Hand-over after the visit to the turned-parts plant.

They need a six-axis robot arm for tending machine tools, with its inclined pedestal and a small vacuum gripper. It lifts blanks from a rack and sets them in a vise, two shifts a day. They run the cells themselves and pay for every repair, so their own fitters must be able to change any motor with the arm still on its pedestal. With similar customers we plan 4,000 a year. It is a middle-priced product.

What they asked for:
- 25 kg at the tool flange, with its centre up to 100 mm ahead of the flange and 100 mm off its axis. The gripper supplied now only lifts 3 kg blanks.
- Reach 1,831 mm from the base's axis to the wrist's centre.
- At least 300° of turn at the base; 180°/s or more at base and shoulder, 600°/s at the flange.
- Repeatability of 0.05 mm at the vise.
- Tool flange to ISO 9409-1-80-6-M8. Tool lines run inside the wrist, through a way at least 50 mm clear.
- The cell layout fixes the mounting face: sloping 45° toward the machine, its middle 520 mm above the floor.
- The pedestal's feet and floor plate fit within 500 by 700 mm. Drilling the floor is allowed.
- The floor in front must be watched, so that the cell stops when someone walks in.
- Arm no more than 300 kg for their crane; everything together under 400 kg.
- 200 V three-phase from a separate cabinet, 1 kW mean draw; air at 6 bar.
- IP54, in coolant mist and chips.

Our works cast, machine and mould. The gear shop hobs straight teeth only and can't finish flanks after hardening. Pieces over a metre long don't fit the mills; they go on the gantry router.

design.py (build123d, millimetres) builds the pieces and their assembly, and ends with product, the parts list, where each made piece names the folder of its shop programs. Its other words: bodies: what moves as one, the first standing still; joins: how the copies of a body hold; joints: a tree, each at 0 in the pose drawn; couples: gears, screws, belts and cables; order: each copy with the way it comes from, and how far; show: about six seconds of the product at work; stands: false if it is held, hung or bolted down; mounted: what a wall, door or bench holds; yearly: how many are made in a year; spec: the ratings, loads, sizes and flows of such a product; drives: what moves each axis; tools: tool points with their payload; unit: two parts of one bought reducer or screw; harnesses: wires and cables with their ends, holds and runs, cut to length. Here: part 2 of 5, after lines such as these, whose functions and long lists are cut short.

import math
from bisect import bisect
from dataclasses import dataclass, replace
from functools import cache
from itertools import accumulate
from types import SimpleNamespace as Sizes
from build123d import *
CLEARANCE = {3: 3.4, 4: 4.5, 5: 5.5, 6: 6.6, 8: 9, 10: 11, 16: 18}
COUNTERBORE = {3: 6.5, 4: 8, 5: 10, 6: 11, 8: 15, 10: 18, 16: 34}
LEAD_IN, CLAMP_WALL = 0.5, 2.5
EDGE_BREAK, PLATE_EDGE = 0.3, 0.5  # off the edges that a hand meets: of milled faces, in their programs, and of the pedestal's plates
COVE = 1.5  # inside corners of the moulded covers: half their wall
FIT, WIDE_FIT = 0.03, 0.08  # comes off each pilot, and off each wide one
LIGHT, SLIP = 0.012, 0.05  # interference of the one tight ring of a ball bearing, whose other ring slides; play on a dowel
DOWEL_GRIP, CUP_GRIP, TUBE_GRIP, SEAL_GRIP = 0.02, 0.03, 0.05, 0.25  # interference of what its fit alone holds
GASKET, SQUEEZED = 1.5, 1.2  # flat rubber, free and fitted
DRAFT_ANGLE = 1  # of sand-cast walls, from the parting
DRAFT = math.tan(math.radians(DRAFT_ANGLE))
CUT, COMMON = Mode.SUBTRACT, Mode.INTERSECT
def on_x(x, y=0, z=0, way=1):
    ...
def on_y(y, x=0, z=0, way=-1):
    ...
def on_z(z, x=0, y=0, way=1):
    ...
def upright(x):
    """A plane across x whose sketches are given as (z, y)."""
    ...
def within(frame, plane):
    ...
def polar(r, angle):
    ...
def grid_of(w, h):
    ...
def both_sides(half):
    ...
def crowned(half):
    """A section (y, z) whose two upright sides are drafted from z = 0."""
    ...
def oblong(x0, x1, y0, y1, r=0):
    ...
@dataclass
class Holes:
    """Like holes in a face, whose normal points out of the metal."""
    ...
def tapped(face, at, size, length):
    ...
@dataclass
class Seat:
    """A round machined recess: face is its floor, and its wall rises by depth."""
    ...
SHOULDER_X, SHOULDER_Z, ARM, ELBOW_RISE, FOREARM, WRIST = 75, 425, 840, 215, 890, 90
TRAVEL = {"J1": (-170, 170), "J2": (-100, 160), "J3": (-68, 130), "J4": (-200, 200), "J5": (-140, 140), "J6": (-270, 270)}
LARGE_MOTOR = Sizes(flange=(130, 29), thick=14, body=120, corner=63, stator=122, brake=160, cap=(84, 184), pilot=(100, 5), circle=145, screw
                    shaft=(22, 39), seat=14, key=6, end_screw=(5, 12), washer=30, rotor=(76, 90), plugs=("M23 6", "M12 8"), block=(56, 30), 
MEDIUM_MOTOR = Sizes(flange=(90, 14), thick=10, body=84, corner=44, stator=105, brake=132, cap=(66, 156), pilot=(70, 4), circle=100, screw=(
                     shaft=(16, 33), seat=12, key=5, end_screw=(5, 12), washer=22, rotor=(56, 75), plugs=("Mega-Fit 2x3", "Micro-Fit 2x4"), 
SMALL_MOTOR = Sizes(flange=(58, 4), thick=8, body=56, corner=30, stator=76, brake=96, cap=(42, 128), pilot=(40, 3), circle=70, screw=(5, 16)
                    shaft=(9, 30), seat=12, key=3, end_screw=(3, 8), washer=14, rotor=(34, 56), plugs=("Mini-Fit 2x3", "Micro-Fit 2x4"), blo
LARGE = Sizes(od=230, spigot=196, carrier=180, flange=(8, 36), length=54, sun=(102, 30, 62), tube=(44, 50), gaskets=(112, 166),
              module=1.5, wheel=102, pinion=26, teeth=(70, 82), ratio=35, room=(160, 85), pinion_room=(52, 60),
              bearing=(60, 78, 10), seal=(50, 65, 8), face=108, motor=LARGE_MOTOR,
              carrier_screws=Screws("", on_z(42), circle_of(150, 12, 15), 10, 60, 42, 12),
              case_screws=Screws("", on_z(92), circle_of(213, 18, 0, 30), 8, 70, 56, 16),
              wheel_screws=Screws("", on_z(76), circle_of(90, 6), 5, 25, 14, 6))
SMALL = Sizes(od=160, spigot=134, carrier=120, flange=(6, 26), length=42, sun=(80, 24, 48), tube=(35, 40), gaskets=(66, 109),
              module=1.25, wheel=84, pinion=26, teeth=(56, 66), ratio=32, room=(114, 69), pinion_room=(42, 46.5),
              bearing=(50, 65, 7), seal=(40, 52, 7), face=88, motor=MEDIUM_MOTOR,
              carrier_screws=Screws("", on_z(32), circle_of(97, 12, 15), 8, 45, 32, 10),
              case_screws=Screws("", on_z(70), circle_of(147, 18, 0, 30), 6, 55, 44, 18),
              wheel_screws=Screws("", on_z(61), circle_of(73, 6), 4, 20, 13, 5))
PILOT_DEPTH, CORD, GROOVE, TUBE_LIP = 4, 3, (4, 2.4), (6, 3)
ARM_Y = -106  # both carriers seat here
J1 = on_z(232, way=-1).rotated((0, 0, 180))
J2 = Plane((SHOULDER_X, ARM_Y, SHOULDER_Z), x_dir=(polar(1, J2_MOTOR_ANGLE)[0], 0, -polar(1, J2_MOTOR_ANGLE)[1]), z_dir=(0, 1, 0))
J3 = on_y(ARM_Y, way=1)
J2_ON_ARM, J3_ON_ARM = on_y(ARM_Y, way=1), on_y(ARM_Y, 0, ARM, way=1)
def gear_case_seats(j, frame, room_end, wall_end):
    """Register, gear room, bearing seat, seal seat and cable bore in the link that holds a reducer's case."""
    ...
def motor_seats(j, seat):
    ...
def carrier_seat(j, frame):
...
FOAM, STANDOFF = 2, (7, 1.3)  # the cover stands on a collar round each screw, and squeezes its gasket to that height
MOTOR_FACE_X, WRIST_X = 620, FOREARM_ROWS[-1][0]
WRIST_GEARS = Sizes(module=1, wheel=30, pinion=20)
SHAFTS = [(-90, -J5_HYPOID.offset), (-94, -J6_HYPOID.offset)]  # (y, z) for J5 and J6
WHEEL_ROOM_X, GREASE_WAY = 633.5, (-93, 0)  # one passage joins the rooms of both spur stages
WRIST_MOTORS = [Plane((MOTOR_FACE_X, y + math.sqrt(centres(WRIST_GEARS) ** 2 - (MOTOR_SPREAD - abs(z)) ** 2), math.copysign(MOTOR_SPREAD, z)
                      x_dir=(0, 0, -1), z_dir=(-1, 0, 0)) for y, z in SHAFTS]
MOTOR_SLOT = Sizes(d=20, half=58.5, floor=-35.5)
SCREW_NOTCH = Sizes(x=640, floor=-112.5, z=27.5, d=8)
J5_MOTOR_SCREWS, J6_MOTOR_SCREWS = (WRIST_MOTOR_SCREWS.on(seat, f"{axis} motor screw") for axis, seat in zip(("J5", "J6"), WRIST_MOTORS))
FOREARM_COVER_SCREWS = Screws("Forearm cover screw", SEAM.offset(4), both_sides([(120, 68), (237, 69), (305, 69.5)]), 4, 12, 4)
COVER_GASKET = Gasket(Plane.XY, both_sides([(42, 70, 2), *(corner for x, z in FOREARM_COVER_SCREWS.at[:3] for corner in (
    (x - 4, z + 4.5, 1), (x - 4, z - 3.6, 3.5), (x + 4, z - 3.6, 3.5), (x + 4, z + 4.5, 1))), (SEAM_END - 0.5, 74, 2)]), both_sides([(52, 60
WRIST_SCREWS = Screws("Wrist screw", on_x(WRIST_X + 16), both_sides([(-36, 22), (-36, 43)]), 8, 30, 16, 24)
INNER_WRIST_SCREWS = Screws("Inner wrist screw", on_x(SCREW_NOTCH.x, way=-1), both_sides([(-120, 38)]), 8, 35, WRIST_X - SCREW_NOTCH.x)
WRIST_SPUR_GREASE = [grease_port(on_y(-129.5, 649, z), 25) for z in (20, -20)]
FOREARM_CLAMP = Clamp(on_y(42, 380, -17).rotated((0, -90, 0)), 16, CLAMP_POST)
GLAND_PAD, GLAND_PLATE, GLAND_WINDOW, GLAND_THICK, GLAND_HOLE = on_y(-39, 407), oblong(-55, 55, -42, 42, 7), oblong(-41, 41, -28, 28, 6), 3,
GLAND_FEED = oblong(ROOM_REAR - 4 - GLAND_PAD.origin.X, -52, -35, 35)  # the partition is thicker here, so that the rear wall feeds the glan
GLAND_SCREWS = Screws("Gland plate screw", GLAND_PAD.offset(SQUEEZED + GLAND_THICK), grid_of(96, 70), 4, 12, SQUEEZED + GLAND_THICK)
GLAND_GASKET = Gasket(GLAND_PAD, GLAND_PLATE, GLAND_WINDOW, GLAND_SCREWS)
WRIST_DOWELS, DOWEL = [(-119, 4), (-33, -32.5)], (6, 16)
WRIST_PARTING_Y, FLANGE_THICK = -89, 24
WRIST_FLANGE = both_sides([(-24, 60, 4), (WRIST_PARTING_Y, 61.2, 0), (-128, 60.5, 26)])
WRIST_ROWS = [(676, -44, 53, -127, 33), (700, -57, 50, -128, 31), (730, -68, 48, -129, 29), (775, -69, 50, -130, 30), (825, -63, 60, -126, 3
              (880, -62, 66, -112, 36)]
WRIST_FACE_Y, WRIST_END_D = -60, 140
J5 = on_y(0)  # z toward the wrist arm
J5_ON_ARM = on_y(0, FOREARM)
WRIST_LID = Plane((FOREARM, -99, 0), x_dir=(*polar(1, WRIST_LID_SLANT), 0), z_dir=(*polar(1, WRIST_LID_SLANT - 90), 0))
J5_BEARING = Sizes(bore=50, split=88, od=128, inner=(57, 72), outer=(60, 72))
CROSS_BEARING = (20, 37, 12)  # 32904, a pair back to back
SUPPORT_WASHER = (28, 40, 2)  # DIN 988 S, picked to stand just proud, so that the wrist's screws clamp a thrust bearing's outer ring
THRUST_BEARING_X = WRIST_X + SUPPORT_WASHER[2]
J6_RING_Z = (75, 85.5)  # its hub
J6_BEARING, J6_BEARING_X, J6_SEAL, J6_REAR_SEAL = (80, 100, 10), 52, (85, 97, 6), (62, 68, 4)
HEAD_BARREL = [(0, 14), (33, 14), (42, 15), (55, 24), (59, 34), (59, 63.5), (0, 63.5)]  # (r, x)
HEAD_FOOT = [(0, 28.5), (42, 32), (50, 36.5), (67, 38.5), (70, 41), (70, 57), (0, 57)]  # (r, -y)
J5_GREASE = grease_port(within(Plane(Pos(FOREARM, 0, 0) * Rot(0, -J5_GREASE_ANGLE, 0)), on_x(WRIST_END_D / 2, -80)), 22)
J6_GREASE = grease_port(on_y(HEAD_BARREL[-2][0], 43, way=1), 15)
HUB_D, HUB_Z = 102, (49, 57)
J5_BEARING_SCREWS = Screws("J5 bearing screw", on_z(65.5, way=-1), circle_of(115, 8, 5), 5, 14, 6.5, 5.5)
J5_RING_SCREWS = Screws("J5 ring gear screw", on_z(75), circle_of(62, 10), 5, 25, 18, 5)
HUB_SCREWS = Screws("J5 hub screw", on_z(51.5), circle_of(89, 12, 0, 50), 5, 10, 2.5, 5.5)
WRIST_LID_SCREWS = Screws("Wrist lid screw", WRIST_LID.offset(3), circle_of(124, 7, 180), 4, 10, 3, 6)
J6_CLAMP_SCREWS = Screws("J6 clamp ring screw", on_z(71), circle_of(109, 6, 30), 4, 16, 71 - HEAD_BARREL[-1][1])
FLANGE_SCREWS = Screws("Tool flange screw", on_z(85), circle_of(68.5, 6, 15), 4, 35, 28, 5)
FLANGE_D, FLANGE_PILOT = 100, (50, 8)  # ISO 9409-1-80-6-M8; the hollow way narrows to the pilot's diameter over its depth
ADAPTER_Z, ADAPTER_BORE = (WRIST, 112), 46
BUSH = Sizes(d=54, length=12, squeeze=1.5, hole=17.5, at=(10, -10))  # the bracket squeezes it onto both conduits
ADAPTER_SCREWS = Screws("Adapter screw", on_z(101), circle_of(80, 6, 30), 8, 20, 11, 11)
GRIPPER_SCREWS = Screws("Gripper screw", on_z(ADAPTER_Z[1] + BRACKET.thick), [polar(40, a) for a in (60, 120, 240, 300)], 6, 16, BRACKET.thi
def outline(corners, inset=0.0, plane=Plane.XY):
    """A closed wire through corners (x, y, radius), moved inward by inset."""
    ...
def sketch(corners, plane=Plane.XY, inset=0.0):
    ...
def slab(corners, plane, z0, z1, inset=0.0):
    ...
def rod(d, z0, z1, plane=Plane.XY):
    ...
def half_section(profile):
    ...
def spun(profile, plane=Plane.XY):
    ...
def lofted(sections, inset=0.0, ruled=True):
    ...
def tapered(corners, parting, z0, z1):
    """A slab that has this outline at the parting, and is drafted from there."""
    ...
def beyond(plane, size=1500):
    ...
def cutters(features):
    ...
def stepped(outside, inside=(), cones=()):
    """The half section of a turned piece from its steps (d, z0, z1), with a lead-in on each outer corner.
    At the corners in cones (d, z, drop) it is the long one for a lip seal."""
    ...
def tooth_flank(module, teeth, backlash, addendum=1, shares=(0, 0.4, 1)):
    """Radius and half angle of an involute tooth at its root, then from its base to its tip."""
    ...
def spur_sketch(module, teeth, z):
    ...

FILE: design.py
def bevel(gears, teeth, mate):
    """A bevel gear with its apex at the origin and its back toward +z: the rim's corners (r, z) from toe to heel, and its tooth gaps."""
    cone, length = math.atan2(teeth, mate), gears.module * math.hypot(teeth, mate) / 2
    virtual, toe = teeth / math.cos(cone), 1 - gears.width / length

    def heel(height):
        return length * math.sin(cone) + height * math.cos(cone), length * math.cos(cone) - height * math.sin(cone)

    axis = Vector(math.sin(cone), 0, math.cos(cone))
    flank = tooth_flank(gears.module, virtual, LAPPED / 2, 1.2, (0, 0.1, 0.3, 0.6, 1))
    side = [(*heel(r - gears.module * virtual / 2), math.degrees(a) / math.cos(cone)) for r, a in flank]

    def gap(share):
        a, b = ([(p := Vector(*polar(r, way * (180 / teeth - half)), z)) * (share * length / p.dot(axis)) for r, z, half in side] for way in (1, -1))
        lines = [(a[0], b[0]), (a[-1], b[-1])] + [(a[0], a[1]), (b[0], b[1])] * (flank[1][0] > flank[0][0])
        return Wire([Edge.make_spline(a[1:]), Edge.make_spline(b[1:]), *(Edge.make_line(*ends) for ends in lines)])

    tool = Solid.make_loft([gap(toe - 0.02), gap(1.02)], True)
    low, tip = heel(-1.8 * gears.module), heel(gears.module)
    rim = [(low[0] * toe, low[1] * toe), (tip[0] * toe, tip[1] * toe), tip, low]
    return rim, [tool.rotate(Axis.Z, 360 * (k + 0.5) / teeth) for k in range(teeth)]


def lead(g):
    return math.copysign(math.pi * g.module * g.starts, g.offset)


def ring_tips(g):
    """How far the tips of a hypoid ring's teeth lie from its pinion's axis."""
    return g.d / 2 - g.module


def thread_flanks(g, r):
    """Where the two flanks of a hypoid pinion's thread lie along its axis, at the radius r."""
    return [way * (math.pi * g.module / 4 + (g.d / 2 - r) * math.tan(math.radians(angle))) for way, angle in zip((-1, 1), HYPOID_FLANKS)]


def hypoid_gap(g):
    """The tooth gap that the pinion generates in its ring, which lies about z and faces up; the pinion lies along x, at y = offset."""
    hand, screw, rolling, offset = math.copysign(1, g.offset), g.module * g.starts / 2, g.module * g.ring / 2, abs(g.offset)
    toe, heel = (math.sqrt(r**2 - offset**2) for r in (g.face[0] / 2 - 1.5, g.face[1] / 2 + 1.5))

    def contact(side, x, depth):
        """There the flank's normal stands square to the sliding."""
        slope, across = math.tan(math.radians(HYPOID_FLANKS[side])) * (1 - 2 * side), 0
        for _ in range(20):
            r = math.hypot(depth, across)
            across = (rolling - offset - x * screw * depth / r**2) / (1 + x * slope / r)
        advance = x - screw * math.atan2(across, depth) - thread_flanks(g, r)[side] - (side - 0.5) * LAPPED
        return Vector(x, hand * (offset + across), -depth).rotate(Axis.Z, hand * math.degrees(advance / rolling))

    def level(depth):
        a, b = ([contact(side, toe + (heel - toe) * k / 4, depth) for k in range(5)] for side in (0, 1))
        return Wire([Edge.make_spline(a), Edge.make_line(a[-1], b[-1]), Edge.make_spline(b[::-1]), Edge.make_line(b[0], a[0])])

    return Solid.make_loft([level(g.d / 2 + height * g.module) for height in (1.2, 0, -1.1)])


def thread_grooves(g):
    """The grooves of a hypoid pinion's thread, in half turns."""
    root, top, pitch, rise = g.d / 2 - 1.2 * g.module, g.d / 2 + 1.1 * g.module, math.pi * g.module, abs(lead(g)) / 2
    (a, b), (c, d) = thread_flanks(g, root), thread_flanks(g, top)
    helix = Wire([Edge.make_helix(2 * rise, rise, g.d / 2, lefthand=g.offset < 0)])
    groove = Solid.sweep(half_section([(root, b), (top, d), (top, c + pitch), (root, a + pitch)]), helix, is_frenet=True)
    halves = range(math.floor((g.thread[0] - pitch) / rise), math.ceil(g.thread[1] / rise))
    return [groove.moved(Pos(0, 0, k * rise) * Rot(0, 0, 180 * k + 360 * start / g.starts)) for start in range(g.starts) for k in halves]


def keyway(d, width):
    """DIN 6885: how far the hub's keyway reaches from the axis."""
    return d / 2 + {3: 1.4, 4: 1.8, 5: 2.3, 6: 2.8}[width]


def arm_section(z, x0, x1, outer, inner):
    """The lower arm's section: nearly flat toward the joints, full and round outside, drafted from the parting."""
    x, half, edges = (x0 + x1) / 2, (x1 - x0) / 2, []
    for high, power in zip((inner - ARM_PARTING, outer - ARM_PARTING), ARM_FULLNESS):
        lean = min(0.05 * abs(high), 0.6 * half)
        turns = [k * math.pi / 400 for k in range(401)]
        rise = [abs(math.sin(t)) ** (2 / power) if 0 < k < 400 else 0 for k, t in enumerate(turns)]
        fine = [Vector(x + (half - lean * r) * math.copysign(abs(math.cos(t)) ** (2 / power), math.cos(t)), ARM_PARTING + high * r, z) for t, r in zip(turns, rise)]
        run = [0, *accumulate((b - a).length for a, b in zip(fine, fine[1:]))]
        spots = [(bisect(run, s := run[-1] * k / 20) - 1, s) for k in range(1, 20)]
        points = [fine[0], *(fine[i] + (fine[i + 1] - fine[i]) * ((s - run[i]) / (run[i + 1] - run[i])) for i, s in spots), fine[-1]]
        ways = [Vector(-lean, way * high, 0).normalized() * (run[-1] / 20) for way in (1, -1)]
        edges.append(Edge.make_spline(points, ways, parameters=list(range(21)), scale=False))
    return Wire(edges)


def even(rows, count):
    """Rows at even steps, on curves that pass through the given ones and never overshoot them."""
    steps = [math.hypot(b[0] - a[0], max(abs(v - u) for u, v in zip(a[1:], b[1:]))) for a, b in zip(rows, rows[1:])]
    rates = [[(v - u) / h for u, v in zip(a, b)] for a, b, h in zip(rows, rows[1:], steps)]
    slopes = [rates[0], *([2 * p * q / (p + q) if p * q > 0 else 0 for p, q in zip(a, b)] for a, b in zip(rates, rates[1:])), rates[-1]]
    out = []
    for i in range(count):
        s, k = i * sum(steps) / (count - 1), 0
        while k < len(steps) - 1 and s > steps[k]:
            s, k = s - steps[k], k + 1
        t, h = s / steps[k], steps[k]
        out.append([(1 + 2 * t) * (1 - t) ** 2 * a + t * (1 - t) ** 2 * h * p + t * t * (3 - 2 * t) * b + t * t * (t - 1) * h * q
                    for a, b, p, q in zip(rows[k], rows[k + 1], slopes[k], slopes[k + 1])])
    return out


@cache
def arm_loft(wall=0.0):
    """The lower arm's skin, or the room inside it, closed round about J2 and J3."""
    rows = []
    for k, (z, x0, x1, outer, inner) in enumerate(ARM_ROWS):
        a, b = ARM_ROWS[max(k - 1, 0)], ARM_ROWS[min(k + 1, len(ARM_ROWS) - 1)]
        rear, front = (wall * math.hypot(1, (b[i] - a[i]) / (b[0] - a[0])) for i in (1, 2))
        rows.append((z, x0 + rear, x1 - front, outer + wall, inner - wall))

    def closed(row, way, radius):
        z, x0, x1, outer, inner = row
        x = (x0 + x1) / 2
        return [(z + way * (wall + (radius - wall) * (1 - math.sqrt(1 - f * f))), x + (x0 - x) * f, x + (x1 - x) * f,
                 ARM_PARTING + (outer - ARM_PARTING) * f**0.75, ARM_PARTING + (inner - ARM_PARTING) * f**0.25)
                for f in (0.12, 0.2, 0.3, 0.4, 0.5, 0.6, 0.7, 0.8, 0.87, 0.93, 0.97, 0.99, 1)]

    rows = closed(rows[0], 1, ARM_ENDS[0]) + rows[1:-1] + closed(rows[-1], -1, ARM_ENDS[1])[::-1]
    sections = [arm_section(*row) for row in even(rows, 45)]
    flanks = [face for k in range(0, 44, 11) for face in Solid.make_loft(sections[k : k + 12]).faces() if not face.is_planar]
    return Solid(Shell([Face(sections[0]), *flanks, Face(sections[-1])]))


# ---------------------------------------------------------------- pedestal
TOP_PLATE_HOLES = [tapped(on_z(0), ANCHOR_SCREWS.at, 16, TOP_THICK + 4),
                   *(Holes(on_z(0), places, d - DOWEL_GRIP, TOP_THICK + 2, reamed=True) for (d, _), places in ((BASE_DOWEL, BASE_DOWELS), (REST_PIN, REST_PINS)))]
FLOOR_TAPS = {FOOT_STUD[0]: FEET, 6: [(item.face.origin.X, item.face.origin.Y) for item in (PEDESTAL_EARTH_SCREW, *LEAD_CLAMPS)]}
FLOOR_HOLES = [tapped(on_z(FLOOR_Z[1]), places, size, FLOOR_Z[1] - FLOOR_Z[0] + 4) for size, places in FLOOR_TAPS.items()]
FRONT_WALL_HOLES = [tapped(on_y(FRONT_Y, SCANNER.origin.X, 125), SCANNER_SCREWS.at, 5, PEDESTAL_WALL + 2)]


def plate(corners, plane, thickness, holes=(), edge=0.0):
    with BuildPart() as p:
        extrude(sketch(corners, plane), thickness, dir=plane.z_dir)
        if edge:
            chamfer(p.faces().filter_by(plane).edges(), edge)
        if holes:
            add(cutters(holes), mode=CUT)
    return p.part


def make_top_plate():
    return plate(TOP_PLATE, on_z(-TOP_THICK), TOP_THICK, [*TOP_PLATE_HOLES, Holes(on_z(0), [DRAIN[:2]], DRAIN[2], TOP_THICK + 1)], PLATE_EDGE)


def make_floor_plate():
    return plate(FLOOR, on_z(FLOOR_Z[0]), FLOOR_Z[1] - FLOOR_Z[0], FLOOR_HOLES, PLATE_EDGE)


def make_cheek():
    return plate(CHEEK, on_x(0), PEDESTAL_WALL, edge=PLATE_EDGE)


def make_gusset():
    return plate(GUSSET, on_x(0), PEDESTAL_WALL)


def pedestal_wall(y, holes=()):
    return plate(WALL, on_y(y + PEDESTAL_WALL), PEDESTAL_WALL, [Holes(on_y(y), [SCANNER_WAY[:2]], SCANNER_WAY[2], PEDESTAL_WALL + 1), *holes], PLATE_EDGE)


def make_front_wall():
    return pedestal_wall(FRONT_Y, FRONT_WALL_HOLES)


def make_back_wall():
    return pedestal_wall(BACK_Y)


def make_nose_plate():
    return plate(NOSE_PLATE, on_y(NOSE_Y), PEDESTAL_WALL, edge=PLATE_EDGE)


# ---------------------------------------------------------------- castings: the body as cast, then its seats and holes
def machined(body, seats, holes):
    with BuildPart() as p:
        add(body)
        for seat in seats:
            add(seat.cutters(), mode=CUT)
        for group in holes:
            add(group.cutters(), mode=CUT)
    return p.part


BASE_SEATS = [*gear_case_seats(LARGE, J1, J1_ROOM_END, J1_WALL_END + 1),
              Seat(J1_MOTOR.offset(-5.5), LARGE_MOTOR.pilot[0], 5.5, True), Seat(J1_MOTOR.offset(-56), 54, 50.5)]
BASE_HOLES = [Holes(FOOT_HOLES.face, ANCHOR_SCREWS.at, CLEARANCE[16], FOOT_THICK + 1), replace(ANCHOR_SCREWS.clear, depth=4),
              J1_CASE_SCREWS.clear, J1_MOTOR_SCREWS.tapped, BOX_SCREWS.tapped, tapped(BASE_POST, [(0, 0)], 6, 12), BASE_CLAMP.tapped,
              EARTH_SCREW.tapped, BATTERY_SCREWS.tapped, Holes(BATTERY_BOX, [(0, 0)], 25, 18), *J1_GREASE, FOOT_HOLES, tapped(FOOT_HOLES.face, JACK_HOLES, 10, FOOT_THICK + 3)]


@cache
def base_body():
    with BuildPart() as p:
        extrude(sketch(oblong(-FOOT / 2 - 1, FOOT / 2, -FOOT / 2, FOOT / 2, 26)), FOOT_THICK, taper=DRAFT_ANGLE)
        add(beyond(on_x(-FOOT / 2, way=-1)), mode=CUT)
        loft([sketch(BASE_PLAN, on_z(FOOT_THICK)), sketch(BASE_NECK, on_z(174)), sketch(BASE_CROWN, on_z(DECK[1]))], ruled=True)
        add(slab(BASE_PORCH, upright(0), 100, FOOT / 2) & tapered(oblong(-200, -115, -150, 150), Plane.XY, 0, 230))
        add(lofted([(on_z(150), [(x - 32, y, r) for x, y, r in BASE_BROW]), (on_z(178), BASE_BROW),
                    (on_z(DECK[1] - 3), [(x - 0.5, y, r) for x, y, r in BASE_BROW])]))
        add(slab(BASE_STOP, upright(0), -160, -110) & tapered(oblong(121, 146.5, -40, 40), on_z(180), 0, 50))
        add([tapered([(x, side * y, r) for x, y, r in FOOT_STRIP], on_z(FOOT_THICK), 0, STRIP_TOP - FOOT_THICK) for side in (1, -1)])
        add(slab([(-86, -40, 10), (86, -40, 10), (88.5, 82, 0), (-88.5, 82, 0)], BATTERY_BOX, -10, 0))
        bosses = [slab(oblong(-9, 9, -14, 14, 4), port.face, -40, 0) for port in J1_GREASE]
        sill = slab(BASE_SILL, upright(-FOOT / 2), -23, 0)
        add(lofted([(on_z(-1), BASE_PLAN), (on_z(DECK[0]), BASE_NECK)], BASE_WALL) - bosses - sill, mode=CUT)
        add([rod(18, 0, 22, on_x(-FOOT / 2, y, -z)) for y, z in BOX_SCREWS.at])
        add(rod(GEAR_POT, J1.origin.Z - J1_WALL_END, DECK[0] + 1))
        add([rod(74, -50, -10, J1_MOTOR), *(rod(18, -19, -1, within(J1_MOTOR, on_z(0, *at))) for at in J1_MOTOR_SCREWS.at[2:])])
        add(slab(oblong(-66, 66, -66, 40, 29), J1_MOTOR.rotated((180, 0, 0)), -20, 2))
        add(slab(BASE_DOOR, upright(0), 2 - J1_MOTOR.origin.X, FOOT), mode=CUT)
        add(slab(J1_MOTOR_POCKET, J1_MOTOR, 0, 2), mode=CUT)
    return p.part


def make_base():
    return machined(base_body(), BASE_SEATS, BASE_HOLES)


BOX_HOLES = [Holes(on_x(BOX_FACE), [(y, -z) for y, z in BOX_SCREWS.at], CLEARANCE[6], BOX_WALL + 1), PANEL_SCREWS.tapped]


def motor_box_skin(wall=0.0):
    waist = [(z + (2 if z < 100 else -4), y * 0.9, r + 12) for z, y, r in BASE_PORCH]
    return lofted([(upright(BOX_FACE), [(z, y * 0.93, r + 4) for z, y, r in BASE_PORCH]), (upright(-290), waist), (upright(BOX_END + 1.2 * wall), BOX_TAIL)], wall)


@cache
def motor_box_body():
    with BuildPart() as p:
        add(motor_box_skin())
        extrude(sketch(oblong(24, 176, -122, 122, 10), upright(BOX_FACE)), BOX_WALL, taper=3)
        add(motor_box_skin(BOX_WALL), mode=CUT)
        extrude(sketch(BOX_WINDOW, on_x(BOX_END)), 8, taper=3, mode=CUT)
    return p.part


def make_motor_box():
    return machined(motor_box_body(), [], BOX_HOLES)


PANEL_HOLES = [tapped(PANEL_FACE, SOCKET_SCREWS.at, SOCKET_SCREWS.size, PANEL_THICK + 2), PANEL_EARTH_SCREW.tapped]


def make_connector_panel():
    with BuildPart() as p:
        extrude(sketch(PANEL, on_x(PANEL_X)), PANEL_THICK, dir=(-1, 0, 0))
        add([slab(window, on_x(PANEL_X), -PANEL_THICK, 0) for window in PANEL_WINDOWS], mode=CUT)
        add(cutters([PANEL_SCREWS.clear, *PANEL_HOLES]), mode=CUT)
    return p.part


def gasket(g):
    with BuildPart() as p:
        extrude(sketch(g.shape, g.face), g.thick, dir=g.face.z_dir)
        extrude(sketch(g.window, g.face), g.thick, dir=g.face.z_dir, mode=CUT)
        if g.screws:
            add(g.screws.clear.cutters(), mode=CUT)
    return p.part


def make_motor_box_gasket():
    return gasket(BOX_GASKET)


def make_panel_gasket():
    return gasket(PANEL_GASKET)


TURRET_SEATS = [carrier_seat(LARGE, J1), *gear_case_seats(LARGE, J2, LARGE.room[1], LARGE.face + 1), *motor_seats(LARGE, J2_MOTOR)]
TURRET_HOLES = [J1_CARRIER_SCREWS.tapped, J2_CASE_SCREWS.clear, J2_MOTOR_SCREWS.tapped, HOOD_SCREWS.tapped, J1_BUFFER_SEAT,
                TURRET_CLAMP.tapped, *J2_GREASE, TRAY_SCREWS.on(TRAY_SEAT).tapped,
                tapped(on_z(HOOD_PAD_Z), [(110, -34)], 10, 10), tapped(on_z(PAD_TOP), [(-149, y) for y in (-72, -44, -16, 12)], 8, 14)]


def below(z, parting):
    """What lies under a top face that is drafted both ways from an upright parting."""
    return tapered(oblong(-400, 400, z - 100, z), parting, -200, 200)


@cache
def turret_body():
    reach = math.degrees(math.asin(LARGE_BUFFER[0] / 2 / J2_BUFFER.r)) + 2
    with BuildPart() as p:
        add(spun(TABLE) & below(TABLE[-1][1], TURRET_PARTING))
        add([slab(relief, Plane.XY, 220, 270) for relief in (TABLE_RELIEF, REAR_RELIEF)], mode=CUT)
        add(spun(TABLE_HUB) & below(TABLE_HUB[-1][1], TURRET_PARTING))
        add(slab(TABLE_LUG, Plane.XY, TABLE[0][1], 270) & below(LUG_TOP, TURRET_PARTING))
        add(slab(LUG_PAD, Plane.XY, 240, 270) & below(PAD_TOP, TURRET_PARTING))
        x, z = polar(J2_BUFFER.r, 90 - BUFFER_WAY.angle)
        pillar = lofted([(on_z(height), [(x0 + 1.5, y0, 16), (x1 - 1.5, y0, 16), (x1, y1, 16), (x0, y1, 16)]) for height, x0, x1, y0, y1 in PILLAR])
        add(pillar - Solid.make_cone(BUFFER_WAY.d / 2, BUFFER_WAY.d / 2 + 1, 30, on_y(BUFFER_WAY.y, SHOULDER_X + x, SHOULDER_Z + z)))
        add(spun(SHOULDER_RING, J2))
        proud = J2_MOTOR.origin.Y - TURRET_PARTING.origin.Y
        add(tapered(MOTOR_BOSS, J2_MOTOR.offset(-proud), proud - 58, proud))
        add(slab(HOOD_PAD, Plane.XY, 515, HOOD_PAD_Z))
        for angle, side in ((TRAVEL["J2"][0] - reach, -1), (TRAVEL["J2"][1] + reach, 1)):  # stop lugs
            lug = Plane(Pos(SHOULDER_X, 0, SHOULDER_Z) * Rot(0, angle + J2_BUFFER.angle, 0) * Pos(side * J2_LUG / 2, 0, 0))
            add(slab(J2_LUG_SIDE, within(lug, on_x(0)), -J2_LUG, J2_LUG) & tapered(oblong(-J2_LUG / 2 - 1, J2_LUG / 2 + 1, 100, 200), within(lug, TURRET_PARTING), 0, 100))
        add(spun([(0, 220), (CABLE_WELL / 2, 220), (CABLE_WELL / 2, 248), (CABLE_WELL / 2 + 6, 259), (0, 259)]), mode=CUT)
    return p.part


def make_turret():
    return machined(turret_body(), TURRET_SEATS, TURRET_HOLES)


def make_cable_tray():
    return plate(TRAY, Plane.XY, TRAY_SCREWS.grip, [TRAY_SCREWS.clear])


def arm_pad(x, z, slant, y=ARM_PAD_Y):
    return within(on_y(y, x, z, way=1), Plane.XY.rotated((0, 0, -slant)))


ARM_SEATS = [carrier_seat(LARGE, J2_ON_ARM), carrier_seat(SMALL, J3_ON_ARM)]
ARM_HOLES = [J2_CARRIER_SCREWS.tapped, J3_CARRIER_SCREWS.tapped]

PAD_HOLES = [tapped(on_y(ARM_PAD_Y + 2, *ARM_SPOT, way=1), [(0, 0)], 8, 22), J2_BUFFER_SEAT,
             *(tapped(arm_pad(*pad), [(-26, 0), (26, 0)], 6, 20) for pad in ARM_PADS), *(tapped(clamp.face, [(0, 0)], 6, 28) for clamp in PACK_CLAMPS), ARM_CLAMP.tapped,
             *(tapped(arm_pad(*ear, ARM_EAR_Y).reverse(), [(-7, 0)], 6, 10) for ear in ARM_EARS)]


def arm_lugs():
    """The middle planes of the two lugs that stop J3, with x outward from its axis."""
    radius, angle = J3_BUFFER
    reach = math.degrees(math.asin(SMALL_BUFFER[0] / 2 / radius)) + 2
    return [Plane(Pos(0, 0, ARM) * Rot(0, -(angle + end + side * reach), 0) * Pos(0, 0, side * J3_LUG / 2)) for end, side in zip(TRAVEL["J3"], (-1, 1))]


@cache
def lower_arm_outside():
    with BuildPart() as p:
        add(arm_loft())
        for frame, outside, *_ in ARM_BOSSES:
            add(spun([(0, -26), (outside / 2 + 4, -26), (outside / 2, PILOT_DEPTH), (0, PILOT_DEPTH)], frame))
        for pad in ARM_PADS:
            add(lofted([(arm_pad(*pad).offset(-16), oblong(-42, 42, -15, 15, 7)), (arm_pad(*pad), oblong(-38, 38, -11, 11, 4))]))
        add([slab(oblong(-42, 42, -32, 32, 4), arm_pad(*tag), -13, -3) for tag in ARM_TAGS])
        add([lofted([(arm_pad(*ear, ARM_PARTING + 1), oblong(-18, 18, -13, 13, 6)), (arm_pad(*ear, ARM_PARTING), oblong(-18.2, 18.2, -13.2, 13.2, 6)),
                     (arm_pad(*ear, ARM_EAR_Y), oblong(-16, 16, -11, 11, 4))]) for ear in ARM_EARS])
        add(lofted([(on_y(y), corners) for y, corners in ARM_WEDGE]))
        add([spun([(0, -24), (20, -24), (11, 0), (0, 0)], clamp.face) for clamp in PACK_CLAMPS])
        add(spun([(0, -14), (18, -14), (14, 0), (0, 0)], on_y(ARM_PAD_Y + 2, *ARM_SPOT, way=1)))
        add(spun([(0, -9), (24, -9), (21, 0), (0, 0)], J2_BUFFER_SEAT.face))
        for lug in arm_lugs():
            add(slab([(70, -144, 0), (108, ARM_PARTING, 0), (106, -84, 3), (90, -84, 3), (88, -108, 0), (70, -110, 0)], lug, -J3_LUG / 2, J3_LUG / 2))
    return p.part


@cache
def lower_arm_room():
    with BuildPart() as p:
        add(arm_loft(ARM_WALL))
        for frame, _, inside, thickness, joint in ARM_BOSSES:
            r = joint.tube[0] / 2 + 1
            add(spun([(0, -thickness), (inside / 2 - 8, -thickness), (inside / 2, 0), (0, 0)], frame), mode=CUT)
            add(spun([(0, -thickness - 2), (r + 14, -thickness - 2), (r + 0.5, -8), (r - 1, 30), (0, 30)], frame))
        for tag in ARM_TAGS:  # cored from behind to an even wall
            add(lofted([(arm_pad(*tag).offset(-19), oblong(-40, 40, -30, 30, 9)), (arm_pad(*tag).offset(-3 - ARM_WALL), oblong(-35, 35, -25, 25, 4))]))
        add([rod(20, -19, 0, clamp.face) for clamp in (ARM_CLAMP, *PACK_CLAMPS)], mode=CUT)
        add(rod(34, -19, 0, J2_BUFFER_SEAT.face), mode=CUT)
        add(Solid.make_cone(ARM_WINDOW[2] / 2 + 1, ARM_WINDOW[2] / 2 - 1, 45, on_y(-142, *ARM_WINDOW[:2], way=1)))
        add(Solid.make_cone(ARM_EYE[2] / 2 + 1, ARM_EYE[2] / 2 - 1, 55, on_y(-155, *ARM_EYE[:2])))
    return p.part


@cache
def lower_arm_body():
    with BuildPart() as p:
        add(lower_arm_outside())
        add(lower_arm_room(), mode=CUT)
    return p.part


def make_lower_arm():
    return machined(lower_arm_body(), ARM_SEATS, ARM_HOLES + PAD_HOLES)


RECESS = ELBOW_RIM_Y - ARM_Y - SMALL.face
ELBOW_SEATS = [*gear_case_seats(SMALL, J3, SMALL.room[1], SMALL.face + 1), Seat(J3.offset(SMALL.face), 162, RECESS), Seat(J3_MOTOR, 120, RECESS),
               *motor_seats(SMALL, J3_MOTOR),
               Seat(J4.offset(J4_BEARING.outer[0]), J4_BEARING.od, 3, True), Seat(J4.offset(246), J4_SEAL[1], 13, True), Seat(J4.offset(237), 118, 9),
               Seat(within(J4, on_z(SEAL_PLATE_X[1], way=-1)), 188, 66), Seat(within(J4, on_z(238, way=-1)), 152, 238 - SEAL_PLATE_X[1]),
               Seat(J4_SHAFT.offset(60), J4_SPIGOT, 40, True)]
ELBOW_HOLES = [replace(J3_CASE_SCREWS.clear, depth=20), Holes(within(J3, on_z(SMALL.flange[1], way=-1)), J3_CASE_SCREWS.at, CLEARANCE[6], J3_CASE_SCREWS.grip - 1),
               J3_MOTOR_SCREWS.tapped, J3_BUFFER_SEAT, ELBOW_HOOD_SCREWS.tapped, REAR_RING_SCREWS.tapped,
               SEAL_PLATE_SCREWS.on(J4).tapped, J4_BEARING_SCREWS.on(J4).tapped, J4_CASE_SCREWS.tapped, J4_COVER_SCREWS.tapped,
               ELBOW_CLAMP.tapped, *(tapped(post, [(0, 0)], 6, 12) for post in ELBOW_POSTS), WEB_CLAMP.tapped, *J3_GREASE, J4_GREASE, tapped(WEB_PAD, [(-14, 0), (14, 0)], 6, 12),
               tapped(on_z(CREST_Z, 116), grid_of(44, 44), 6, 10), tapped(on_z(ELBOW_PAD_Z), [(50, -46), (50, -2), (0, -2), (0, -46)], 6, 8)]


@cache
def elbow_housing_body():
    with BuildPart() as barrel:
        add(tapered(BARREL_CREST, ELBOW_PARTING, -100, 100))
        add(slab(CREST_SECTION, on_x(0), 50, 270), mode=COMMON)
        add(spun(BARREL, J4))
        add(slab(BARREL_SKIRT, on_x(0), 60, 200) & tapered(oblong(0, 191, 118, 300), ELBOW_PARTING, -100, 100))
        loft([sketch(J4_CASE, J4_SIDE.offset(J4_CASE_Z[0] + rise), -DRAFT * rise) for rise in (0, 40)], ruled=True)
        add(lofted([(within(J4_SIDE, on_y(40)), [(min(x, 200), z + 95 * (z > -90), r) for x, z, r in J4_CHEEK]), (within(J4_SIDE, on_y(J4_COVER_Y[0])), J4_CHEEK)]))
        add(rod(20, -12, 0, J4_GREASE.face))
        add(rod(20, 0, 12, J4_GREASE.face), mode=CUT)
        add(beyond(REAR_FACE), mode=CUT)
    with BuildPart() as p:
        loft([sketch(ELBOW_BOX, on_y(y), DRAFT * abs(y) + bevelled) for y, bevelled in ((ELBOW_RIM_Y, 0), (0, 0), (-71, 0), (-76, 4))], ruled=True)
        add(spun([(0, SMALL.flange[1]), (SMALL.od / 2 + 1, SMALL.flange[1]), (SMALL.od / 2 + 1.3, 40), (0, 40)], J3))
        add(tapered(ELBOW_WEB, on_y(WEB_PARTING_Y), *(WEB_PARTING_Y - y for y in reversed(ELBOW_WEB_Y))))
        root, tip = THROAT_RIB_Y
        add(lofted([(on_z(z), [(x0 - 2, root, r), (x1 + 2, root, r), (x1, tip, r), (x0, tip, r)]) for z, x0, x1, r in THROAT_RIB]))
        add(Solid.make_cone(15.5, 15, 14, on_y(-66, *polar(*J3_BUFFER))))
        add(lofted([(WEB_PAD.offset(-7), oblong(-25, 25, -11, 11, 6)), (WEB_PAD, oblong(-23, 23, -9, 9, 4))]))
        add(lofted([(on_z(78), oblong(-18, 68, -62, 14, 14)), (on_z(96), oblong(-13, 63, -58, 10, 10))]) & below(ELBOW_PAD_Z, ELBOW_PARTING))
        add(barrel.part)
        seat = J4_SIDE.offset(J4_CASE_Z[0])
        add(slab(J4_CASE, seat, -30, 0, -J4_CASE_GAP), mode=CUT)
        add(slab(J4_CASE, seat, 0, J4_CASE_GAP, -J4_CASE_GAP) & slab(J4_CASE_RELIEF, seat, 0, J4_CASE_GAP), mode=CUT)
    return p.part


def make_elbow_housing():
    return machined(elbow_housing_body() - slab(REAR_POCKET, REAR_POCKET_FLOOR, 0, 7), ELBOW_SEATS, ELBOW_HOLES)


def on_j4_case(feature):
    return feature.on(Plane(J4_SIDE.location.inverse()))


J4_ROOM = -J4_CASE_Z[1] - J4_BEARING_END + CLAMP_GAP
J4_CASE_SEATS = [Seat(J4_RETAINER.offset(-CLAMP_GAP), 88, J4_ROOM), Seat(on_z(CLAMP_GAP - J4_BEARING_END, *J4_MOTOR_AT, way=-1), 30, J4_ROOM),
                 Seat(J4_RETAINER.offset(-THRUST_BEARING[2]), THRUST_BEARING[1], THRUST_BEARING[2] - CLAMP_GAP, True),
                 Seat(on_z(-J4_HYPOID.journal, *J4_SHAFT_AT, way=-1), NEEDLE_BEARING[1] - CUP_GRIP, J4_HYPOID.thrust - J4_HYPOID.journal, True)]
J4_CASE_HOLES = [Holes(on_z(J4_CASE_Z[1], way=-1), J4_CASE_SCREWS.at, CLEARANCE[6], 50.5), J4_CLAMP.tapped, RETAINER_SCREWS.tapped, *J4_SPUR_GREASE,
                 Holes(on_z(J4_SPIGOT_END), [J4_SHAFT_AT], PINION_WAY, 3),
                 Holes(on_z(J4_CASE_Z[1], way=-1), [(x, -y) for x, y in J4_DOWELS], DOWEL[0] - DOWEL_GRIP, 10, reamed=True)]
J4_PLATE_SEATS = [Seat(on_z(J4_CASE_Z[1] + 1, *J4_MOTOR_AT, way=-1), SMALL_MOTOR.pilot[0], 11, True)]
J4_PLATE_HOLES = [replace(on_j4_case(J4_CASE_SCREWS).clear, depth=10.5), replace(on_j4_case(J4_MOTOR_SCREWS).tapped, thread=11.6, depth=12),
                  Holes(on_z(J4_CASE_Z[2], way=-1), [(x, -y) for x, y in J4_DOWELS], DOWEL[0] + SLIP, 11.5, reamed=True)]


@cache
def j4_gear_case_body():
    with BuildPart() as p:
        extrude(sketch(J4_CASE, on_z(J4_CASE_Z[1])), J4_CASE_Z[0] - J4_CASE_Z[1], taper=DRAFT_ANGLE)
        add(spun(stepped([(J4_SPIGOT - WIDE_FIT, -102, J4_SPIGOT_END)]), on_z(0, *J4_SHAFT_AT)))
    return p.part


def make_j4_gear_case():
    return machined(j4_gear_case_body(), J4_CASE_SEATS, J4_CASE_HOLES)


def make_j4_motor_plate():
    return machined(slab(J4_CASE, Plane.XY, J4_CASE_Z[2], J4_CASE_Z[1]), J4_PLATE_SEATS, J4_PLATE_HOLES)


def forearm_skin(wall=0.0, seam_wall=0.0):
    """The forearm with its cover, or the room in them; the wall is thicker along the seam."""
    return lofted([(on_x(x), crowned([(left, high, 50), (-8, high, 20), (-32, max(wide - seam_wall, high + 1), 20), (right, max(wide - seam_wall, high + 1), 26)]))
                   for x, left, high, wide, right in FOREARM_ROWS], wall)


MOTOR_MOUTHS = [spun([(0, -LEAD_IN), (SMALL_MOTOR.pilot[0] / 2, -LEAD_IN), (SMALL_MOTOR.pilot[0] / 2 + LEAD_IN, 0), (0, 0)], m) for m in WRIST_MOTORS]
FOREARM_SEATS = [Seat(on_x(FOREARM_ROWS[0][0] + PILOT_DEPTH, way=-1), J4_BEARING.bore, PILOT_DEPTH, True),
                 *(Seat(on_x(WHEEL_ROOM_X, *at), d, WRIST_X - WHEEL_ROOM_X) for at, d in zip((*SHAFTS, GREASE_WAY), (34, 34, 22))),
                 *(Seat(on_x(MOTOR_FACE_X - 4, m.origin.Y, m.origin.Z), SMALL_MOTOR.pilot[0], WRIST_X - MOTOR_FACE_X + 4, True) for m in WRIST_MOTORS)]
FOREARM_HOLES = [FOREARM_SCREWS.on(J4_ON_ARM).tapped, WRIST_SCREWS.tapped, FOREARM_COVER_SCREWS.tapped, FOREARM_CLAMP.tapped, tapped(GLAND_PAD, GLAND_SCREWS.at, 4, 13),
                 Holes(on_x(WRIST_X), INNER_WRIST_SCREWS.at, CLEARANCE[8], INNER_WRIST_SCREWS.grip + 1), Holes(on_x(WRIST_X), WRIST_DOWELS, DOWEL[0] - DOWEL_GRIP, 10, reamed=True),
                 J5_MOTOR_SCREWS.clear, J6_MOTOR_SCREWS.clear, *(replace(port, face=port.face.offset(1.5), thread=12.5) for port in WRIST_SPUR_GREASE)]


def forearm_room(plan):
    return forearm_skin(FOREARM_WALL, SEAM_LAND - FOREARM_WALL) & tapered(plan, Plane.XY, -100, 100)


@cache
def forearm_body():
    with BuildPart() as p:
        add(forearm_skin())
        add(tapered(oblong(FOREARM_ROWS[0][0] + 1, 325, 50, 67, 3), Plane.XY, -11, 11))
        add([forearm_room(WAY_ROOM), forearm_room(MOTOR_ROOM)], mode=CUT)
        add(spun([(0, -16), (13, -16), (10, 0), (0, 0)], FOREARM_CLAMP.face) & forearm_skin(FOREARM_WALL / 2))
        add(slab(GLAND_PLATE, GLAND_PAD, -6, 0))
        add(slab(GLAND_FEED, GLAND_PAD, -13, -1))
        add(slab(GLAND_WINDOW, GLAND_PAD, -12, 0), mode=CUT)
        add(slab(oblong(-100, SEAM_END, -100, 100), SEAM, 0, 100), mode=CUT)
        add(slab(both_sides([(49, 48, 43), (-20, 48, 12)]), on_x(0), 560, 700), mode=CUT)
        add(tapered(NOSE_PLAN, Plane.XY, -100, 100), mode=COMMON)
        add(rod(WAY + 1, 250, 700, on_x(0)), mode=CUT)
    return p.part


def motor_slot():
    r = MOTOR_SLOT.d / 2
    with BuildPart() as p:
        with BuildSketch(on_y(MOTOR_SLOT.floor, MOTOR_FACE_X - r)):
            SlotCenterToCenter(2 * MOTOR_SLOT.half, MOTOR_SLOT.d, rotation=90)
        extrude(amount=110)
    return p.part


def screw_notch(side):
    return oblong(MOTOR_FACE_X - 4, SCREW_NOTCH.x, side * SCREW_NOTCH.z, side * 80, SCREW_NOTCH.d / 2)


def make_forearm():
    notches = [slab(screw_notch(side), on_y(SCREW_NOTCH.floor), 0, 25) for side in (1, -1)]
    return machined(forearm_body() - motor_slot() - notches - MOTOR_MOUTHS, FOREARM_SEATS, FOREARM_HOLES)


def make_gland_plate():
    return plate(GLAND_PLATE, GLAND_PAD.offset(SQUEEZED), GLAND_THICK, [GLAND_SCREWS.clear, Holes(GLAND_SCREWS.face, [GLAND_HOLE[:2]], GLAND_HOLE[2], GLAND_THICK + 1)])


def make_gland_gasket():
    return gasket(GLAND_GASKET)


def make_cover_gasket():
    return gasket(COVER_GASKET)


def shaft_bore(g, at):
    """The way of a pinion shaft, which ends in the seat of its needle bearing."""
    depth = FOREARM - g.journal - WRIST_X
    return Holes(on_x(WRIST_X, *at, way=-1), [(0, 0)], NEEDLE_BEARING[1] - CUP_GRIP, depth, 0, depth - NEEDLE_BEARING[2] - 1, NEEDLE_BEARING[1] + 1, point=118)


SHAFT_BORES = [shaft_bore(g, at) for g, at in zip((J5_HYPOID, J6_HYPOID), SHAFTS)]
WRIST_ARM_SEATS = [Seat(within(J5_ON_ARM, on_z(J5_BEARING.outer[1], way=-1)), J5_BEARING.od, 12, True), Seat(within(J5_ON_ARM, on_z(112, way=-1)), 104, 40),
                   Seat(WRIST_LID, WRIST_END_D + 5, 24),
                   *(Seat(on_x(THRUST_BEARING_X + THRUST_BEARING[2], *at, way=-1), THRUST_BEARING[1], THRUST_BEARING[2] + SUPPORT_WASHER[2], True) for at in SHAFTS)]
WRIST_ARM_HOLES = [WRIST_SCREWS.clear, INNER_WRIST_SCREWS.tapped, J5_GREASE, J5_BEARING_SCREWS.on(J5_ON_ARM).tapped, WRIST_LID_SCREWS.tapped,
                   Holes(on_x(WRIST_X, way=-1), [(y, -z) for y, z in WRIST_DOWELS], DOWEL[0] + SLIP, 10, reamed=True), *SHAFT_BORES,
                   Holes(on_x(WRIST_X, way=-1), [(y, -z) for y, z in SHAFTS], PINION_WAY, 196)]


@cache
def wrist_arm_body():
    with BuildPart() as p:
        add(spun([(0, -WRIST_FACE_Y), *((WRIST_END_D / 2 - DRAFT * abs(y - WRIST_PARTING_Y), -y) for y in (WRIST_FACE_Y, WRIST_PARTING_Y, -125)), (0, 125)], J5_ON_ARM))
        add(beyond(WRIST_LID.offset(2)), mode=CUT)
        loft([sketch(both_sides([(inner, high - 1, 6), (-96, high, 18), (outer, back, 18)]), on_x(x)) for x, inner, high, outer, back in WRIST_ROWS])
        add(slab(WRIST_FLANGE, on_x(WRIST_X), 0, 30) & tapered(oblong(-30, FLANGE_THICK, -80, 80), on_y(WRIST_PARTING_Y, WRIST_X), -80, 50))
        add(rod(WAY + 1, 650, 700, on_x(0)), mode=CUT)
    return p.part


def make_wrist_arm():
    return machined(wrist_arm_body(), WRIST_ARM_SEATS, WRIST_ARM_HOLES)


HEAD_SEATS = [Seat(J5.offset(HUB_Z[0]), HUB_D, HUB_Z[1] - HUB_Z[0], True), Seat(J5.offset(36), 72, 13),
              Seat(on_x(J6_BEARING_X), J6_BEARING[1], HEAD_BARREL[-1][1] - J6_BEARING_X, True), Seat(on_x(25), 94, 27), Seat(on_x(19), J6_REAR_SEAL[1], 6, True), Seat(on_x(13), 63, 6)]
HEAD_HOLES = [HUB_SCREWS.on(J5).tapped, J6_CLAMP_SCREWS.on(on_x(0)).tapped, J6_GREASE]


@cache
def wrist_housing_body():
    with BuildPart() as p:
        add(spun(HEAD_BARREL, on_x(0)))
        add(spun(HEAD_FOOT, J5))
        add(spun([(0, 0), (60, 0), (68, 40), (0, 40)], J5) & slab(both_sides([(-4, 50), (-42, 62)]), on_x(0), 20, 70) & tapered(oblong(23, 80, -60, 10), Plane.XY, -70, 70))
        add([beyond(J5.offset(HUB_Z[1])), beyond(on_x(HEAD_BARREL[-1][1]))], mode=CUT)
    return p.part


def make_wrist_housing():
    return machined(wrist_housing_body(), HEAD_SEATS, HEAD_HOLES)


# ---------------------------------------------------------------- moulded covers: the skin, less the room, within the rim
def drafted(corners, inset=0.0, lean=HOOD_DRAFT):
    return Solid.make_loft([outline(corners, inset + more, on_z(z)) for z, more in lean], True)


@cache
def shoulder_hood_skin(wall=0.0):
    with BuildPart() as p:
        add(lofted([(on_y(y), corners) for y, corners in HOOD_ROOF], wall))
        add(drafted(HOOD_PLAN, wall), mode=COMMON)
        crease = [e for e in p.edges() if min(v.Y for v in e.vertices()) > 20 and e.center().Z > 230 and is_crease(p.part, e)]
        fillet(crease, 9 - wall)
        for point, normal in HOOD_FACETS:
            add(beyond(Plane(point, z_dir=normal).offset(-wall)), mode=CUT)
    return p.part


def is_crease(solid, edge, angle=12):
    normals = [f.normal_at(edge @ 0.5) for f in solid.faces() if any(edge.is_same(e) for e in f.edges())]
    return normals[0].get_angle(normals[-1]) > angle


def creases(room, rim):
    """The sharp edges of the room in a cover, less those of its mouth."""
    return [e for e in room.edges() if abs(rim.to_local_coords(e @ 0.5).Z) > 0.01 and is_crease(room, e)]


def make_shoulder_hood():
    with BuildPart() as p:
        add(shoulder_hood_skin())
        bosses = [spun([(1.65, 0), (4.3, 0), (4.6, 24), (1.4, 24)], within(BOSS_HOLES.face, on_z(0, *at))) for at in HOOD_BOSSES]
        add(shoulder_hood_skin(HOOD_WALL) - bosses, mode=CUT)
        add(drafted(HOOD_OPEN, lean=HOOD_SHUT_OFF), mode=COMMON)
        add(slab(HOOD_HEM, on_y(0), -330, 60), mode=COMMON)
        add(beyond(on_z(HOOD_CROWN)), mode=CUT)  # flat for the gate
    return p.part


def make_hood_carrier():
    return plate(HOOD_CARRIER, on_z(HOOD_PAD_Z), CARRIER_THICK, [HOOD_SCREWS.clear, BOSS_HOLES])


@cache
def elbow_hood_skin(wall=0.0):
    with BuildPart() as p:
        add(lofted([(on_y(y), corners) for y, corners in ELBOW_HOOD], wall))
        add(slab(ELBOW_HOOD_END, Plane.XY, -100, 100, wall), mode=COMMON)
        fillet([e for e in p.edges() if min(v.Y for v in e.vertices()) > 100], 24 - wall)
    return p.part


def elbow_hood_brim():
    return slab(ELBOW_BOX, on_y(ELBOW_RIM_Y), -ELBOW_HOOD_WALL, 0, 1.5)


def elbow_hood_notch():
    return slab(ELBOW_HOOD_NOTCH, Plane.XY, 40, 100)


def root_edges(part, y):
    """Where a dome rises from its flange, whose face lies at y."""
    return part.faces().filter_by(Plane.XZ).filter_by_position(Axis.Y, y - 0.1, y + 0.1)[0].inner_wires()[0].edges()


@cache
def elbow_hood_outside():
    with BuildPart() as p:
        add(elbow_hood_skin())
        add(elbow_hood_brim())
        fillet(root_edges(p.part, ELBOW_RIM_Y + ELBOW_HOOD_WALL), COVE)
    return p.part


@cache
def elbow_hood_room():
    with BuildPart() as p:
        add(elbow_hood_skin(ELBOW_HOOD_WALL))
        add(beyond(on_y(ELBOW_RIM_Y)))
        fillet(root_edges(p.part, ELBOW_RIM_Y), COVE + ELBOW_HOOD_WALL)
    return p.part

def make_elbow_hood():
    with BuildPart() as p:
        add(elbow_hood_outside())
        add(elbow_hood_room(), mode=CUT)
        add(elbow_hood_notch(), mode=CUT)
        add(ELBOW_HOOD_SCREWS.clear.cutters(), mode=CUT)
    return p.part


def screw_wells(screws, wall, r):
    """Drafted wells that sink screw heads to a cover's rim, or with wall the bosses round them."""
    return [spun([(0, -wall * 2), (r + wall, -wall * 2), (r + wall + 1.5, 70), (0, 70)], within(screws.face, on_z(0, *p))) for p in screws.at]


@cache
def j4_cover_skin(wall=0.0):
    """The faceted skin, or with wall the room in it, whose corners are rounded."""
    rim, top = J4_COVER_Y
    with BuildPart() as p:
        add(lofted([(on_y(rim), J4_COVER[0]), (on_y(top), J4_COVER[1])], wall * 1.25))
        add(beyond(on_y(top - wall, way=1)), mode=CUT)
        add(beyond(Plane((250, top, -106), z_dir=(0.14, 0.96, 0.26)).offset(-wall)), mode=CUT)
        if wall:
            fillet(creases(p.part, on_y(rim)), COVE)
        add(screw_wells(on_j4_case(J4_COVER_SCREWS), wall * 0.8, 5.5), mode=CUT)
        if wall:
            fillet(creases(p.part, on_y(rim)), COVE)
    return p.part


def make_j4_cover():
    with BuildPart() as p:
        add(j4_cover_skin())
        add(j4_cover_skin(J4_COVER_WALL), mode=CUT)
        add(on_j4_case(J4_COVER_SCREWS).clear.cutters(), mode=CUT)
    return p.part


@cache
def forearm_cover_skin(wall=0.0):
    """The scalloped skin, or with wall the room in it, whose corners are rounded."""
    with BuildPart() as p:
        add(lofted([(on_x(x), both_sides([(-50, wide + 1.5, 0), (right, wide - 1, 28)])) for x, _, _, wide, right in ((300, *FOREARM_ROWS[1][1:]), (640, *FOREARM_ROWS[2][1:]))], wall))
        add(slab(COVER_PLAN, Plane.XY, -90, 90, wall), mode=COMMON)
        add(beyond(SEAM.offset(STANDOFF[1])), mode=COMMON)
        if wall:
            fillet(creases(p.part, SEAM.offset(STANDOFF[1])), COVE)
        for x, z in FOREARM_COVER_SCREWS.at:
            side = math.copysign(1, z)
            scallop = [(FOREARM_COVER_SCREWS.face.offset(h), oblong(x - r, x + r, z - side * r, z + side * 30, r - 0.5)) for h, r in ((-2 * wall, 4.5 + wall), (70, 6 + wall))]
            add(lofted(scallop), mode=CUT)
        if wall:
            fillet(creases(p.part, SEAM.offset(STANDOFF[1])), COVE)
    return p.part


def make_forearm_cover():
    with BuildPart() as p:
        add(SEAM.to_local_coords(forearm_cover_skin()))
        add(SEAM.to_local_coords(forearm_cover_skin(COVER_WALL)), mode=CUT)
        add(beyond(on_z(COVER_CROWN)), mode=CUT)  # flat for the gate
        add([rod(STANDOFF[0], 0, STANDOFF[1], on_z(0, *at)) for at in FOREARM_COVER_SCREWS.at])
        add(replace(FOREARM_COVER_SCREWS, face=on_z(FOREARM_COVER_SCREWS.grip)).clear.cutters(), mode=CUT)
    return p.part


# ---------------------------------------------------------------- turned pieces
@dataclass
class Turned:
    """Steps (d, z0, z1) outside and in the bore, then holes, teeth (module, count, z0, z1), a keyway's width and the cones for lip seals."""

    outside: list
    inside: list = ()
    holes: list = ()
    teeth: tuple = ()
    key: float = 0
    cones: list = ()


def turned(t):
    with BuildPart() as p:
        revolve(half_section(stepped(t.outside, t.inside, t.cones)), Axis.Z)
        if t.teeth:
            module, count, z0, z1 = t.teeth
            rim = Wire.make_circle(module * (count / 2 + 3), on_z(z0))
            extrude(Face(rim, [spur_sketch(module, count, z0).outer_wire()]), z1 - z0, dir=(0, 0, 1), mode=CUT)
        if t.key:
            add(key_bar(t.inside[0][0], t.key, *t.inside[0][1:], 0), mode=CUT)
        for group in t.holes:
            add(group.cutters(), mode=CUT)
    return p.part


def key_bar(d, width, z0, z1, play=0.2):
    return slab(oblong(d / 4 + 0.5, keyway(d, width) - play, -width / 2, width / 2), Plane.XY, z0, z1)


def tip_circle(module, teeth):
    return module * (teeth + 2)


def wheel_holes(j):
    return replace(j.wheel_screws, sink=j.room[1] - j.wheel_screws.face.origin.Z).clear


def centre_wheel(j):
    z, (bore, _, width), end = j.sun[2], j.bearing, j.room[1]
    return Turned([(j.sun[0] + 4, z, j.teeth[0]), (tip_circle(j.module, j.wheel), *j.teeth), (bore + 4, j.teeth[1], end), (bore + LIGHT, end, end + width)],
                  [(j.tube[1] + 8, z, z + 4), (j.tube[1] + 2, z + 4, end + width)], [wheel_holes(j)], (j.module, j.wheel, *j.teeth))


def motor_pinion(gears, motor):
    span = (-motor.shaft[1], motor.seat - motor.shaft[1])
    return Turned([(tip_circle(gears.module, gears.pinion), *span)], [(motor.shaft[0], *span)], teeth=(gears.module, gears.pinion, *span), key=motor.key)


def guard_tube(j, length):
    bore, d = j.tube
    return Turned([(d + 2 * TUBE_LIP[0], 0, TUBE_LIP[1]), (d + 1 + TUBE_GRIP, TUBE_LIP[1], j.sun[1] - 1), (d, j.sun[1] - 1, length)], [(bore, 0, length)],
                  cones=[(d, length, 1.75 if d > 40 else 1.5)])


def shaft_wheel(gears, g):
    """The spur wheel of a pinion shaft; its hub bears on the thrust bearing's inner ring."""
    start, teeth = g.thrust + THRUST_BEARING[2], (g.wheel, g.wheel + WHEEL_HUB.width)
    return Turned([(WHEEL_HUB.d, start, g.wheel), (tip_circle(gears.module, gears.wheel), *teeth)], [(WHEEL_HUB.bore, start, teeth[1])],
                  teeth=(gears.module, gears.wheel, *teeth), key=WHEEL_HUB.key)


LARGE_WHEEL, SMALL_WHEEL = centre_wheel(LARGE), centre_wheel(SMALL)
J2_PINION, J3_PINION, WRIST_PINION = motor_pinion(LARGE, LARGE_MOTOR), motor_pinion(SMALL, MEDIUM_MOTOR), motor_pinion(WRIST_GEARS, SMALL_MOTOR)
J1_TUBE, J2_TUBE, J3_TUBE = guard_tube(LARGE, J1_WALL_END - 2), guard_tube(LARGE, LARGE.face), guard_tube(SMALL, SMALL.face)
J4_WHEEL, WRIST_WHEEL = shaft_wheel(J4_GEARS, J4_HYPOID), shaft_wheel(WRIST_GEARS, J5_HYPOID)
J4_SPINDLE = Turned([(J4_REAR_SEAL[0], 148, 222), (116 - FIT, 222, 226), (146, 226, 236), (J4_SEAL[0], 236, 258), (J4_BEARING.bore - WIDE_FIT, 258, 285.5)], [(WAY, 148, 285.5)],
                    [Holes(on_z(258), FOREARM_SCREWS.at, CLEARANCE[6], 38), Holes(on_z(222, way=-1), FOREARM_SCREWS.at, CLEARANCE[6], 12, 0, 11, COUNTERBORE[6]), J4_RING_SCREWS.clear],
                    cones=[(J4_REAR_SEAL[0], 148, 2), (J4_SEAL[0], 258, 2.75)])
SEAL_PLATE = Turned([(136, SEAL_PLATE_X[0], 152), (175, 152, SEAL_PLATE_X[1]), (151.8, SEAL_PLATE_X[1], 163)],
                    [(J4_REAR_SEAL[0] + 2, SEAL_PLATE_X[0], 152), (J4_REAR_SEAL[1], 152, 163)],
                    [Holes(on_z(SEAL_PLATE_X[1]), SEAL_PLATE_SCREWS.at, CLEARANCE[5], SEAL_PLATE_SCREWS.grip + 0.3), J4_OUTLET])
HUB_SHOULDER = (HUB_Z[0] + CROSS_BEARING[2], J6_RING_Z[0] - CROSS_BEARING[2])
J5_HUB = Turned([(HUB_D - WIDE_FIT, *HUB_Z), (J5_BEARING.bore - FIT, HUB_Z[1], J6_RING_Z[0])],
                [(CROSS_BEARING[1] - CUP_GRIP, HUB_Z[0], HUB_SHOULDER[0]), (33, *HUB_SHOULDER), (CROSS_BEARING[1] - CUP_GRIP, HUB_SHOULDER[1], J6_RING_Z[0])],
                [HUB_SCREWS.clear, tapped(on_z(HUB_Z[0], way=-1), J5_RING_SCREWS.at, 5, 10)])
J6_CLAMP_FACE = HEAD_BARREL[-1][1] + CLAMP_GAP  # only the ring's nose bears, on the J6 bearing's outer ring
J6_CLAMP_RING = Turned([(J6_BEARING[1] - WIDE_FIT, 62, J6_CLAMP_FACE), (118, J6_CLAMP_FACE, 71)], [(92, 62, 65), (J6_SEAL[1], 65, 71)], [J6_CLAMP_SCREWS.clear])
FLANGE_DOWEL = [(40, 0)]
TOOL_FLANGE = Turned([(J6_BEARING[0], 57, 62), (J6_SEAL[0], 62, 72), (FLANGE_D, 72, WRIST)],
                     [(WAY, 57, WRIST - FLANGE_PILOT[1]), (FLANGE_PILOT[0], WRIST - FLANGE_PILOT[1], WRIST)],
                     [FLANGE_SCREWS.clear, ADAPTER_SCREWS.tapped, Holes(on_z(WRIST), FLANGE_DOWEL, 8, 10, reamed=True)])
ADAPTER = Turned([(FLANGE_PILOT[0] - FIT, WRIST - 4, WRIST), (FLANGE_D, *ADAPTER_Z)],
                 [(ADAPTER_BORE, WRIST - 4, ADAPTER_Z[1] - BUSH.length), (BUSH.d, ADAPTER_Z[1] - BUSH.length, ADAPTER_Z[1])],
                 [ADAPTER_SCREWS.clear, GRIPPER_SCREWS.tapped, Holes(on_z(ADAPTER_Z[1]), FLANGE_DOWEL, 8 + SLIP, 25, reamed=True)])
LID_SECTION = [(70.5, 0), (70.5, 4), (46, 11), (0, 11), (0, 0)]  # (r, z)
LID_POCKET = Seat(on_z(3, -22, SHAFTS[1][1], way=-1), 40, 3)  # clears the J6 pinion
LID_HOLES = [WRIST_LID_SCREWS.on(Plane(WRIST_LID.location.inverse())).clear]


def make_j2_centre_wheel():
    return turned(LARGE_WHEEL)


def make_j3_centre_wheel():
    return turned(SMALL_WHEEL)


def make_j2_pinion():
    return turned(J2_PINION)


def make_j3_pinion():
    return turned(J3_PINION)


def make_wrist_pinion():
    return turned(WRIST_PINION)


def make_j1_guard_tube():
    return turned(J1_TUBE)


def make_j2_guard_tube():
    return turned(J2_TUBE)


def make_j3_guard_tube():
    return turned(J3_TUBE)


def make_j4_wheel():
    return turned(J4_WHEEL)


def make_wrist_wheel():
    return turned(WRIST_WHEEL)


def make_j4_spindle():
    return turned(J4_SPINDLE)
